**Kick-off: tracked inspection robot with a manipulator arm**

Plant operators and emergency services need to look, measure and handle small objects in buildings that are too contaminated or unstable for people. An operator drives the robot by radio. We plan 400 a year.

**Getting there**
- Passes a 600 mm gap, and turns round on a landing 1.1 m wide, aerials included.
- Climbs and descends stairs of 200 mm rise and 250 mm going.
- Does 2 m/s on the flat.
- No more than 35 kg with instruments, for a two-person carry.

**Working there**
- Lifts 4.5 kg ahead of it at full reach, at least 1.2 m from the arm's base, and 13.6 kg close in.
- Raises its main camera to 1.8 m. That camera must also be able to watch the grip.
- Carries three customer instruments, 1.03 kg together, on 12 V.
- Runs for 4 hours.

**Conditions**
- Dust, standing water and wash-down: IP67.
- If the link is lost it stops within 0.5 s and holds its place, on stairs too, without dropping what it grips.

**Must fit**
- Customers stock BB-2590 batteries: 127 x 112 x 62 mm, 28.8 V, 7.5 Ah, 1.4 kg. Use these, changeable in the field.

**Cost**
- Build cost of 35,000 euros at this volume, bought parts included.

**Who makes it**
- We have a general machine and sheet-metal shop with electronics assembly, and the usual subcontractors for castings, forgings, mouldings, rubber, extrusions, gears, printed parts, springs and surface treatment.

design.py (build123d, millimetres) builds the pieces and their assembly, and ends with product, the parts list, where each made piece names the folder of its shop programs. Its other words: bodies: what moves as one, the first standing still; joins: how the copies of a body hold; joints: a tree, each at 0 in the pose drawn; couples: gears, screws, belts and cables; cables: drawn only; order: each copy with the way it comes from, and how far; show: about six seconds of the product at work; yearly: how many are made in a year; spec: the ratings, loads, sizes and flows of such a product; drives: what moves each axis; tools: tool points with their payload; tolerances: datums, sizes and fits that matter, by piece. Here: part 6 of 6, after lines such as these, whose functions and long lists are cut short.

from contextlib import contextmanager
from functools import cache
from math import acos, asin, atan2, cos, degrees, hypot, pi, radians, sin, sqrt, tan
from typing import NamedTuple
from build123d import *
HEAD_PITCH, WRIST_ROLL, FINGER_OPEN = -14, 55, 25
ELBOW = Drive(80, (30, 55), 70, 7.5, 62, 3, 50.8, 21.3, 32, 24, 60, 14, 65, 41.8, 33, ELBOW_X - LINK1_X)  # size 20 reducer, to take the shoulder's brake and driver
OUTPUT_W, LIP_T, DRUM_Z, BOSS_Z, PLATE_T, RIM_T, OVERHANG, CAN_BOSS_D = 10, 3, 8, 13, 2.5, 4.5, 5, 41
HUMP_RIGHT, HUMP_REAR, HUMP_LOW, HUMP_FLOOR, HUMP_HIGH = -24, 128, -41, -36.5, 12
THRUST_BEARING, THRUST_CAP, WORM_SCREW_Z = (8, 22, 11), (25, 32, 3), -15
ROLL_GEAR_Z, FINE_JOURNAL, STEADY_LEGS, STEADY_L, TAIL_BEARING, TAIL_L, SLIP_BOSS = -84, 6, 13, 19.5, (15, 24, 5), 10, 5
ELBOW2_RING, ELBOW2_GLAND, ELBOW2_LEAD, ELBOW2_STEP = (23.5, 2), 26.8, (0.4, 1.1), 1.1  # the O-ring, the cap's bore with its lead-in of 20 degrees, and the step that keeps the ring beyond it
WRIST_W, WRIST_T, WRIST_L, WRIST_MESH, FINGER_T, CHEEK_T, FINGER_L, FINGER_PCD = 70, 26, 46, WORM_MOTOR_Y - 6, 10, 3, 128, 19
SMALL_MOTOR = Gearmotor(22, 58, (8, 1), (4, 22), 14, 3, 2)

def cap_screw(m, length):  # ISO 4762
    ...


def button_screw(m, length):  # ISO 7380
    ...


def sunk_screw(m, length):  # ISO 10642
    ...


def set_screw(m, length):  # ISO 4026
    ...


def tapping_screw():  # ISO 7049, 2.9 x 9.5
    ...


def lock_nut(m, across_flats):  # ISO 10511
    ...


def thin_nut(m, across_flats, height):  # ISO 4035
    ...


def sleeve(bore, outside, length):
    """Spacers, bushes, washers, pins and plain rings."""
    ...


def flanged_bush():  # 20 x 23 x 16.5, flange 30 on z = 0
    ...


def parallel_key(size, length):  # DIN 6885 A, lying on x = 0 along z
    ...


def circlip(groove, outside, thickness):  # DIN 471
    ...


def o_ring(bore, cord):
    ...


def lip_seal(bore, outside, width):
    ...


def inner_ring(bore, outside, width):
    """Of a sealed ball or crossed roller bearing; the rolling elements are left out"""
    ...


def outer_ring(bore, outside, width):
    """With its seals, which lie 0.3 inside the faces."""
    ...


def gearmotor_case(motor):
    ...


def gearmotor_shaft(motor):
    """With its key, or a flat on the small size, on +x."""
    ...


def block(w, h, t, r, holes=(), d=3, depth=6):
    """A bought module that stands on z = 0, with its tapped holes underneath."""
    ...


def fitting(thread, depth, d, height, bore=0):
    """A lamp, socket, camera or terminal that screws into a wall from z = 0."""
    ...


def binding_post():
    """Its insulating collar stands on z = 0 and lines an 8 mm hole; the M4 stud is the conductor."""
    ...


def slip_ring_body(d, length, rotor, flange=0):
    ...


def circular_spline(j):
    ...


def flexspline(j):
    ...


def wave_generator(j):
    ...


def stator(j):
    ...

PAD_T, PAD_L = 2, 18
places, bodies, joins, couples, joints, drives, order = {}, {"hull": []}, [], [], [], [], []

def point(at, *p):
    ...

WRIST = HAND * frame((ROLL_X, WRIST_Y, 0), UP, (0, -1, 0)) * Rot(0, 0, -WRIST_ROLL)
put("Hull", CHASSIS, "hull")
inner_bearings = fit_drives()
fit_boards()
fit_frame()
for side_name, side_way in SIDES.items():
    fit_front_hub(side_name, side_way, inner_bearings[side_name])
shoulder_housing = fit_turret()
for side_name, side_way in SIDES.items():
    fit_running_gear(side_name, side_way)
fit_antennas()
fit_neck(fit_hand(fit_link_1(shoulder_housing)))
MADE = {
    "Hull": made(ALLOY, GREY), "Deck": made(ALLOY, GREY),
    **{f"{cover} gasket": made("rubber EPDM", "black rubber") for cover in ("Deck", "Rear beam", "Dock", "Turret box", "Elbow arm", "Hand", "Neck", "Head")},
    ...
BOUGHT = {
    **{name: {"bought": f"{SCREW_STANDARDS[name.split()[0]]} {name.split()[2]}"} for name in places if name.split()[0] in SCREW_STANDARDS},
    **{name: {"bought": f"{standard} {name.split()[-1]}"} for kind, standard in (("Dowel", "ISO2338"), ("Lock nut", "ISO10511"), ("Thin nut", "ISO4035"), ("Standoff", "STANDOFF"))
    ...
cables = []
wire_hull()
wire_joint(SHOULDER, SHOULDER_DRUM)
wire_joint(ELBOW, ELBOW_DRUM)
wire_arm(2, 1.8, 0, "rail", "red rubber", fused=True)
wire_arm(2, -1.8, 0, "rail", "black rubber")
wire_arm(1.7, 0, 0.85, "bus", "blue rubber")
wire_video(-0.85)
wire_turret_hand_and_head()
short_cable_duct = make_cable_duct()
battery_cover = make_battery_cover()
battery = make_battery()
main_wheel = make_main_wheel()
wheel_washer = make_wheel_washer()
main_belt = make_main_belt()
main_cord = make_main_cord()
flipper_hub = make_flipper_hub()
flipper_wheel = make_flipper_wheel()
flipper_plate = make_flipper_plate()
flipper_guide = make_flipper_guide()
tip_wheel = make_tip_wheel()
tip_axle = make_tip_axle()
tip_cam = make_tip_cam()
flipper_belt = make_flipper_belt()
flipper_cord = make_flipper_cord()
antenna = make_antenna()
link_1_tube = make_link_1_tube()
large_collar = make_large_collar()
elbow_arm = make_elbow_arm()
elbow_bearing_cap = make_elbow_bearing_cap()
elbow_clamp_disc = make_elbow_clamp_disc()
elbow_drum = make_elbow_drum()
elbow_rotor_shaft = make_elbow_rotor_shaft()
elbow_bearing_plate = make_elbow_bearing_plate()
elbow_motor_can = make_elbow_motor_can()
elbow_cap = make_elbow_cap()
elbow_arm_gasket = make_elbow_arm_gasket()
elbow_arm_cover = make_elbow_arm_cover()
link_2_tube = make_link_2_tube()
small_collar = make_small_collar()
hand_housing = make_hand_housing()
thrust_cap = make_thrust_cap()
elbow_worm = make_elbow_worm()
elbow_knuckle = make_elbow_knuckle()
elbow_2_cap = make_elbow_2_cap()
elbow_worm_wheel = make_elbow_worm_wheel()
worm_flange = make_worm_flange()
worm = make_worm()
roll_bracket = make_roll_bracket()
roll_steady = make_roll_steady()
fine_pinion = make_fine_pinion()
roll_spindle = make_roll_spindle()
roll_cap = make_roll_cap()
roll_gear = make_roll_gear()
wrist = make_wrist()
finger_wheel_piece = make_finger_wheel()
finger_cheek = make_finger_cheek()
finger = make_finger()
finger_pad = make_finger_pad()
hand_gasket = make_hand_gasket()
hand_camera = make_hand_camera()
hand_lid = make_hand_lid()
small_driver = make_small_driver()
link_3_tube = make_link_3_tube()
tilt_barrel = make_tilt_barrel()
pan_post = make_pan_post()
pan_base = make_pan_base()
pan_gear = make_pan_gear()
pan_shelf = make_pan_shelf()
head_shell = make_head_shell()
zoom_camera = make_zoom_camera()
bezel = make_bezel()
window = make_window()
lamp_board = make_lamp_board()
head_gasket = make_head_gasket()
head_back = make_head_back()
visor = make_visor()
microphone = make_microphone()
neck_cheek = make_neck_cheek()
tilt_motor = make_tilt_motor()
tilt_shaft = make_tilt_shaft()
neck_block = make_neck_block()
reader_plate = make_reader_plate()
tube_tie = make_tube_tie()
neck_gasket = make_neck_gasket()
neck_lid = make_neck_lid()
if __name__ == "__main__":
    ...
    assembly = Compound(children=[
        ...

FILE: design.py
        *[at * inner_ring(17, 30, 7) for at in places["Bearing 6903 inner"]],  # Bearing 6903 inner
        *[at * outer_ring(17, 30, 7) for at in places["Bearing 6903 outer"]],  # Bearing 6903 outer
        *[at * main_wheel for at in places["Main wheel"]],  # Main wheel
        *[at * wheel_washer for at in places["Wheel washer"]],  # Wheel washer
        *[at * cap_screw(4, 12) for at in places["Cap screw M4x12"]],  # Cap screw M4x12
        *[at * circlip(16.2, 21, 1) for at in places["Circlip 17"]],  # Circlip 17
        *[at * main_cord for at in places["Main belt cord"]],  # Main belt cord
        *[at * main_belt for at in places["Main belt"]],  # Main belt
        *[at * cap_screw(4, 35) for at in places["Cap screw M4x35"]],  # Cap screw M4x35
        *[at * flipper_hub for at in places["Flipper hub"]],  # Flipper hub
        *[at * flanged_bush() for at in places["Flanged bush"]],  # Flanged bush
        *[at * flipper_wheel for at in places["Flipper wheel"]],  # Flipper wheel
        *[at * flipper_plate for at in places["Flipper plate"]],  # Flipper plate
        *[at * flipper_guide for at in places["Flipper guide"]],  # Flipper guide
        *[at * lock_nut(4, 7) for at in places["Lock nut M4"]],  # Lock nut M4
        *[at * sleeve(0, 4, 8) for at in places["Dowel 4x8"]],  # Dowel 4x8
        *[at * tip_wheel for at in places["Tip wheel"]],  # Tip wheel
        *[at * tip_axle for at in places["Tip axle"]],  # Tip axle
        *[at * tip_cam for at in places["Tip cam"]],  # Tip cam
        *[at * button_screw(6, 20) for at in places["Button screw M6x20"]],  # Button screw M6x20
        *[at * sleeve(2.4, 4, 28) for at in places["Spring pin"]],  # Spring pin
        *[at * flipper_cord for at in places["Flipper belt cord"]],  # Flipper belt cord
        *[at * flipper_belt for at in places["Flipper belt"]],  # Flipper belt
        *[at * battery_cover for at in places["Battery cover"]],  # Battery cover
        *[at * battery for at in places["Battery"]],  # Battery
        *[at * sleeve(4.3, 9, 0.8) for at in places["Washer M4"]],  # Washer M4
        *[at * antenna for at in places["Antenna"]],  # Antenna
        *[at * link_1_tube for at in places["Link 1 tube"]],  # Link 1 tube
        *[at * large_collar for at in places["Large collar"]],  # Large collar
        *[at * elbow_arm for at in places["Elbow arm"]],  # Elbow arm
        *[at * elbow_bearing_cap for at in places["Elbow bearing cap"]],  # Elbow bearing cap
        *[at * lip_seal(36, 48, LIP_T) for at in places["Joint seal 36"]],  # Joint seal 36
        *[at * inner_ring(30, 55, 10) for at in places["Bearing 30x55 inner"]],  # Bearing 30x55 inner
        *[at * outer_ring(30, 55, 10) for at in places["Bearing 30x55 outer"]],  # Bearing 30x55 outer
        *[at * sleeve(0, 3, 14) for at in places["Dowel 3x14"]],  # Dowel 3x14
        *[at * sleeve(0, 3, 16) for at in places["Dowel 3x16"]],  # Dowel 3x16
        *[at * elbow_clamp_disc for at in places["Elbow clamp disc"]],  # Elbow clamp disc
        *[at * elbow_drum for at in places["Elbow drum"]],  # Elbow drum
        *[at * flexspline(ELBOW) for at in places["Elbow flexspline"]],  # Elbow flexspline
        *[at * cap_screw(3, 16) for at in places["Cap screw M3x16"]],  # Cap screw M3x16
        *[at * circular_spline(ELBOW) for at in places["Elbow circular spline"]],  # Elbow circular spline
        *[at * elbow_rotor_shaft for at in places["Elbow rotor shaft"]],  # Elbow rotor shaft
        *[at * sleeve(ELBOW.rotor_bore, ELBOW.rotor, ELBOW.stack) for at in places["Elbow rotor"]],  # Elbow rotor
        *[at * elbow_bearing_plate for at in places["Elbow bearing plate"]],  # Elbow bearing plate
        *[at * wave_generator(ELBOW) for at in places["Elbow wave generator"]],  # Elbow wave generator
        *[at * cap_screw(3, 45) for at in places["Cap screw M3x45"]],  # Cap screw M3x45
        *[at * elbow_motor_can for at in places["Elbow motor can"]],  # Elbow motor can
        *[at * stator(ELBOW) for at in places["Elbow stator"]],  # Elbow stator
        *[at * button_screw(2.5, 30) for at in places["Button screw M2.5x30"]],  # Button screw M2.5x30
        *[at * short_cable_duct for at in places["Cable duct"]],  # Cable duct
        *[at * elbow_cap for at in places["Elbow cap"]],  # Elbow cap
        *[at * o_ring(67.6, 1.5) for at in places["O-ring 67.6x1.5"]],  # O-ring 67.6x1.5
        *[at * elbow_arm_gasket for at in places["Elbow arm gasket"]],  # Elbow arm gasket
        *[at * elbow_arm_cover for at in places["Elbow arm cover"]],  # Elbow arm cover
        *[at * cap_screw(4, 14) for at in places["Cap screw M4x14"]],  # Cap screw M4x14
        *[at * link_2_tube for at in places["Link 2 tube"]],  # Link 2 tube
        *[at * small_collar for at in places["Small collar"]],  # Small collar
        *[at * hand_housing for at in places["Hand housing"]],  # Hand housing
        *[at * inner_ring(*THRUST_BEARING) for at in places["Bearing 30/8 inner"]],  # Bearing 30/8 inner
        *[at * outer_ring(*THRUST_BEARING) for at in places["Bearing 30/8 outer"]],  # Bearing 30/8 outer
        *[at * inner_ring(15, 24, 5) for at in places["Bearing 6802 inner"]],  # Bearing 6802 inner
        *[at * outer_ring(15, 24, 5) for at in places["Bearing 6802 outer"]],  # Bearing 6802 outer
        *[at * elbow_knuckle for at in places["Elbow knuckle"]],  # Elbow knuckle
        *[at * o_ring(*ELBOW2_RING) for at in places["O-ring 23.5x2"]],  # O-ring 23.5x2
        *[at * elbow_2_cap for at in places["Elbow 2 cap"]],  # Elbow 2 cap
        *[at * inner_ring(20, 32, 7) for at in places["Bearing 6804 inner"]],  # Bearing 6804 inner
        *[at * outer_ring(20, 32, 7) for at in places["Bearing 6804 outer"]],  # Bearing 6804 outer
        *[at * parallel_key(4, 14) for at in places["Key 4x14"]],  # Key 4x14
        *[at * elbow_worm_wheel for at in places["Elbow worm wheel"]],  # Elbow worm wheel
        *[at * sunk_screw(2.5, 8) for at in places["Sunk screw M2.5x8"]],  # Sunk screw M2.5x8
        *[at * sleeve(15.05, 24, 2) for at in places["Encoder ring 15"]],  # Encoder ring 15
        *[at * worm_flange for at in places["Worm flange"]],  # Worm flange
        *[at * gearmotor_case(SMALL_MOTOR) for at in places["Worm motor"]],  # Worm motor
        *[at * gearmotor_shaft(SMALL_MOTOR) for at in places["Worm motor shaft"]],  # Worm motor shaft
        *[at * cap_screw(2, 8) for at in places["Cap screw M2x8"]],  # Cap screw M2x8
        *[at * inner_ring(10, 19, 5) for at in places["Bearing 6800 inner"]],  # Bearing 6800 inner
        *[at * outer_ring(10, 19, 5) for at in places["Bearing 6800 outer"]],  # Bearing 6800 outer
        *[at * elbow_worm for at in places["Elbow worm"]],  # Elbow worm
        *[at * set_screw(3, 4) for at in places["Set screw M3x4"]],  # Set screw M3x4
        *[at * lock_nut(6, 10) for at in places["Lock nut M6"]],  # Lock nut M6
        *[at * thrust_cap for at in places["Thrust cap"]],  # Thrust cap
        *[at * button_screw(3, 10) for at in places["Button screw M3x10"]],  # Button screw M3x10
        *[at * sleeve(8, 10, 4) for at in places["Hand grommet"]],  # Hand grommet
        *[at * roll_bracket for at in places["Roll bracket"]],  # Roll bracket
        *[at * gearmotor_case(SMALL_MOTOR) for at in places["Fine motor"]],  # Fine motor
        *[at * gearmotor_shaft(SMALL_MOTOR) for at in places["Fine motor shaft"]],  # Fine motor shaft
        *[at * fine_pinion for at in places["Fine pinion"]],  # Fine pinion
        *[at * sleeve(0, 2.5, 8) for at in places["Dowel 2.5x8"]],  # Dowel 2.5x8
        *[at * roll_steady for at in places["Roll steady"]],  # Roll steady
        *[at * sleeve(FINE_JOURNAL + 0.03, FINE_JOURNAL + 2, 6) for at in places["Bush 6x6"]],  # Bush 6x6
        *[at * cap_screw(2.5, 25) for at in places["Cap screw M2.5x25"]],  # Cap screw M2.5x25
        *[at * slip_ring_body(12.45, 20, 5) for at in places["Small slip ring"]],  # Small slip ring
        *[at * sleeve(3.4, 4.95, 14) for at in places["Small slip rotor"]],  # Small slip rotor
        *[at * roll_spindle for at in places["Roll spindle"]],  # Roll spindle
        *[at * roll_cap for at in places["Roll cap"]],  # Roll cap
        *[at * o_ring(34, 1.5) for at in places["O-ring 34x1.5"]],  # O-ring 34x1.5
        *[at * inner_ring(30, 41, 5) for at in places["Bearing 30x41 inner"]],  # Bearing 30x41 inner
        *[at * outer_ring(30, 41, 5) for at in places["Bearing 30x41 outer"]],  # Bearing 30x41 outer
        *[at * circlip(28.6, 34, 1.5) for at in places["Spiral ring 30"]],  # Spiral ring 30
        *[at * inner_ring(10, 19, 5) for at in places["Bearing 71800 inner"]],  # Bearing 71800 inner
        *[at * outer_ring(10, 19, 5) for at in places["Bearing 71800 outer"]],  # Bearing 71800 outer
        *[at * lip_seal(12, 19, 3) for at in places["Worm seal"]],  # Worm seal
        *[at * worm for at in places["Worm"]],  # Worm
        *[at * roll_gear for at in places["Roll gear"]],  # Roll gear
        *[at * wrist for at in places["Wrist"]],  # Wrist
        *[at * sleeve(6, 13.8, 1.6) for at in places["Thrust washer"]],  # Thrust washer
        *[at * sleeve(6.2, 14, 3.4) for at in places["Thrust race"]],  # Thrust race
        *[at * finger_wheel_piece for at in places["Finger wheel"]],  # Finger wheel
        *[at * finger_cheek for at in places["Finger cheek"]],  # Finger cheek
        *[at * finger for at in places["Finger"]],  # Finger
        *[at * button_screw(3, 22) for at in places["Button screw M3x22"]],  # Button screw M3x22
        *[at * lock_nut(3, 5.5) for at in places["Lock nut M3"]],  # Lock nut M3
        *[at * finger_pad for at in places["Finger pad"]],  # Finger pad
        *[at * sleeve(0, 6, WRIST_T) for at in places["Dowel 6x26"]],  # Dowel 6x26
        *[at * sleeve(4, 6.5, HUMP_FLOOR - HUMP_LOW) for at in places["Lead grommet"]],  # Lead grommet
        *[at * hand_camera for at in places["Hand camera"]],  # Hand camera
        *[at * cap_screw(2.5, 8) for at in places["Cap screw M2.5x8"]],  # Cap screw M2.5x8
        *[at * fitting(12, 8, 20, 10) for at in places["Vent plug"]],  # Vent plug
        *[at * hand_gasket for at in places["Hand gasket"]],  # Hand gasket
        *[at * hand_lid for at in places["Hand lid"]],  # Hand lid
        *[at * sleeve(3, 4.2, 6) for at in places["Standoff M3x6"]],  # Standoff M3x6
        *[at * small_driver for at in places["Small driver"]],  # Small driver
        *[at * link_3_tube for at in places["Link 3 tube"]],  # Link 3 tube
        *[at * tilt_barrel for at in places["Tilt barrel"]],  # Tilt barrel
        *[at * o_ring(22, 2.5) for at in places["O-ring 22x2.5"]],  # O-ring 22x2.5
        *[at * o_ring(11, 1.5) for at in places["O-ring 11x1.5"]],  # O-ring 11x1.5
        *[at * pan_post for at in places["Pan post"]],  # Pan post
        *[at * cap_screw(3, 30) for at in places["Cap screw M3x30"]],  # Cap screw M3x30
        *[at * o_ring(22.4, 2.65) for at in places["O-ring 22.4x2.65"]],  # O-ring 22.4x2.65
        *[at * pan_base for at in places["Pan base"]],  # Pan base
        *[at * inner_ring(20, 27, 4) for at in places["Bearing 6704 inner"]],  # Bearing 6704 inner
        *[at * outer_ring(20, 27, 4) for at in places["Bearing 6704 outer"]],  # Bearing 6704 outer
        *[at * pan_gear for at in places["Pan gear"]],  # Pan gear
        *[at * sleeve(3.2, 5, 20) for at in places["Shelf spacer"]],  # Shelf spacer
        *[at * pan_shelf for at in places["Pan shelf"]],  # Pan shelf
        *[at * cap_screw(2, 6) for at in places["Cap screw M2x6"]],  # Cap screw M2x6
        *[at * head_shell for at in places["Head shell"]],  # Head shell
        *[at * binding_post() for at in places["Red terminal"]],  # Red terminal
        *[at * sleeve(4.1, 12, 2) for at in places["Insulating washer"]],  # Insulating washer
        *[at * thin_nut(4, 7, 2.2) for at in places["Thin nut M4"]],  # Thin nut M4
        *[at * binding_post() for at in places["Black terminal"]],  # Black terminal
        *[at * zoom_camera for at in places["Zoom camera"]],  # Zoom camera
        *[at * bezel for at in places["Bezel"]],  # Bezel
        *[at * window for at in places["Window"]],  # Window
        *[at * lamp_board for at in places["Lamp board"]],  # Lamp board
        *[at * button_screw(2.5, 5) for at in places["Button screw M2.5x5"]],  # Button screw M2.5x5
        *[at * cap_screw(3, 12) for at in places["Cap screw M3x12"]],  # Cap screw M3x12
        *[at * head_gasket for at in places["Head gasket"]],  # Head gasket
        *[at * head_back for at in places["Head back"]],  # Head back
        *[at * tapping_screw() for at in places["Tapping screw"]],  # Tapping screw
        *[at * visor for at in places["Visor"]],  # Visor
        *[at * sleeve(1.2, 3.3, 6) for at in places["Microphone grommet"]],  # Microphone grommet
        *[at * microphone for at in places["Microphone"]],  # Microphone
        *[at * neck_cheek for at in places["Neck cheek"]],  # Neck cheek
        *[at * tilt_motor for at in places["Tilt motor"]],  # Tilt motor
        *[at * tilt_shaft for at in places["Tilt motor shaft"]],  # Tilt motor shaft
        *[at * inner_ring(15, 21, 4) for at in places["Bearing 6702 inner"]],  # Bearing 6702 inner
        *[at * outer_ring(15, 21, 4) for at in places["Bearing 6702 outer"]],  # Bearing 6702 outer
        *[at * set_screw(4, 10) for at in places["Set screw M4x10"]],  # Set screw M4x10
        *[at * neck_block for at in places["Neck block"]],  # Neck block
        *[at * sleeve(0, 3, 8) for at in places["Dowel 3x8"]],  # Dowel 3x8
        *[at * reader_plate for at in places["Reader plate"]],  # Reader plate
        *[at * block(20, 8, 10, 2) for at in places["Head fuse"]],  # Head fuse
        *[at * neck_gasket for at in places["Neck gasket"]],  # Neck gasket
        *[at * neck_lid for at in places["Neck lid"]],  # Neck lid
        *[at * button_screw(3, 35) for at in places["Button screw M3x35"]],  # Button screw M3x35
        *[at * button_screw(2.5, 8) for at in places["Button screw M2.5x8"]],  # Button screw M2.5x8
        *[at * tube_tie for at in places["Tube tie"]],  # Tube tie
    ])

product = {
    "name": "Tracked inspection robot with three-link arm",
    "yearly": 400,
    "pieces": {**{name: {"folder": name.lower().replace(" ", "_"), **words} for name, words in MADE.items()}, **BOUGHT},
    "bodies": bodies,
    "joins": joins,
    "joints": joints,
    "couples": couples,
    "drives": drives,
    "tools": [{"on": "Wrist-1", "at": point(WRIST, 0, 0, WRIST_MESH + FINGER_L - PAD_L / 2), "payload_kg": 4.5}],
    # Rails. Four BB-2590 packs, 28.8 V, each with its own protection, and a 15 A fuse and a diode in its dock so that none charges another, feed the power board by one round lead a side
    #   (two cores of 2 mm2 and both packs' SMBus pairs; 30 A peak in all). The 3 mm leads in the hull are flat twins and triples of 2.5 mm2.
    #   MOTOR 28.8 V, 30 A peak: through the power board's stop switch; by fuses of 15, 15, 5 and 5 A to the hull drivers, and by one of 10 A and the turret slip ring (three ways a pole) to the arm,
    #   whose plus and minus are single ETFE cores of 1.3 mm2 (13 A in a bundle). A 4 A fuse in the neck guards the pan slip ring (two ways a pole) and the head's cores of 0.5 mm2.
    #   At 35.8 V a chopper turns what the motors give back into heat: up to 710 W, of the 500 W of a stop from top speed and the 220 W of the fastest descent. The resistor lies on the hull's rear wall.
    #   BRAKES 28.8 V, 1.5 A: from the packs, through a stop switch of its own and a 2 A fuse, along the bus leads to all six spring brakes. No motor can feed it.
    #   AUX 12 V, 5 A: a converter on the power board; computer, radio, rear lamp, cameras and video switch take 2.4 A. It stays on at a stop.
    #   PORTS 12 V: a second converter of 5 A and a 2 A fuse, for the eight payload ports alone, so that a payload's fault doesn't reach computer or radio.
    #   3.3 V, 0.1 A: a converter on each driver, for its controller, encoders and Hall sensors; the joint drivers also make 12 V for their gates.
    # On and off. The latching power button runs both 12 V converters. With it open, AUX and the watchdog are dead and MOTOR and BRAKES are open, whatever the computer does; the packs then give 0.2 mA.
    # Stop. The computer must pulse RUN ten times a second. The operator's stop button, a hung computer or a lost link ends the pulses, the last once the motors have stopped the tracks: in 0.2 s the watchdog opens MOTOR and BRAKES, and the spring
    #   brakes close, downhill too. The thermostat beside the brake resistor lies in the same chain.
    # Monitor. A controller on the power board reads each pack's charge, current, voltage and temperature by SMBus, measures the pack, motor, brake and port rails, and reports by CAN.
    # Loads. Right track, left track, flippers, turret: one hull driver each (15 A peak), with a flat lead for the phases and thin ones for brake, Hall sensors and encoders.
    #   Shoulder and elbow 1: one joint driver each (its fourth half bridge frees the brake), with leads to stator, Hall sensors, thermistor, brake and encoder. It reads its current on a shunt,
    #   and its bridge cuts each pulse at 4.1 A, elbow 1's peak; a link in the shoulder's sensor plug raises that to 6.1 A.
    #   Elbow 2, roll, grip (through the wrist's slip ring) and tilt: the hand's small driver (four H bridges, set to 1.22, 0.43, 2 and 0.56 A). Each socket reads one encoder:
    #   the motor's for the grip, which finds its zero shut, and the output's absolute one for elbow 2, roll and tilt.
    #   Pan with its absolute encoder, lamp board (white one way, red the other) and the two terminals: the head's small driver, behind the pan slip ring.
    # Pictures. The microphone plugs into the zoom camera. Zoom camera (through the pan slip ring) and hand camera reach the video switch by the video strand, which also brings them
    #   12 V and the zoom's control pair; the drive camera has its own lead. The switch's output passes the turret slip ring to the computer's video input, and goes on by Ethernet to the radio.
    #   Navigator and radio go to the computer, both antennas to the radio, meter, sampler and probe to payload ports. There is no fan: the hull drivers lie on gap pads.
    #   Rear lamp, tether socket and power button share the radio's cable into the hull; their leads are drawn to the radio
    "cables": cables,
    # Each of these pairs is clamped up, gets the last reamer pass of its dowel holes in line, and stays a marked set.
    "tolerances": {"together": [["Finger wheel", "Finger cheek"], ["Shoulder clamp disc", "Turret"], ["Elbow clamp disc", "Elbow arm"], ["Hull", "Flipper bracket"], ["Hull", "Flipper steady"]]},
    "order": order,
    "show": [
        {"move": {"flippers": 40, "right track": 240, "left track": 240}, "seconds": 1.5},
        {"move": {"shoulder": -60, "elbow 1": 80, "elbow 2": -20, "tilt": -10, "pan": 50, "left finger": 35}, "seconds": 2},
        {"move": {"turret": 35, "wrist": 90, "pan": -30, "flippers": 0}, "seconds": 1.5},
        {"move": {"left finger": 2 - FINGER_OPEN}, "seconds": 1},
    ],
    "spec": {"grams": 35000, "volts": 28.8, "watts": 600, "ip": 67, "run_hours": 4, "loads": [{"on": "Wrist-1", "newtons": 133}]},
}
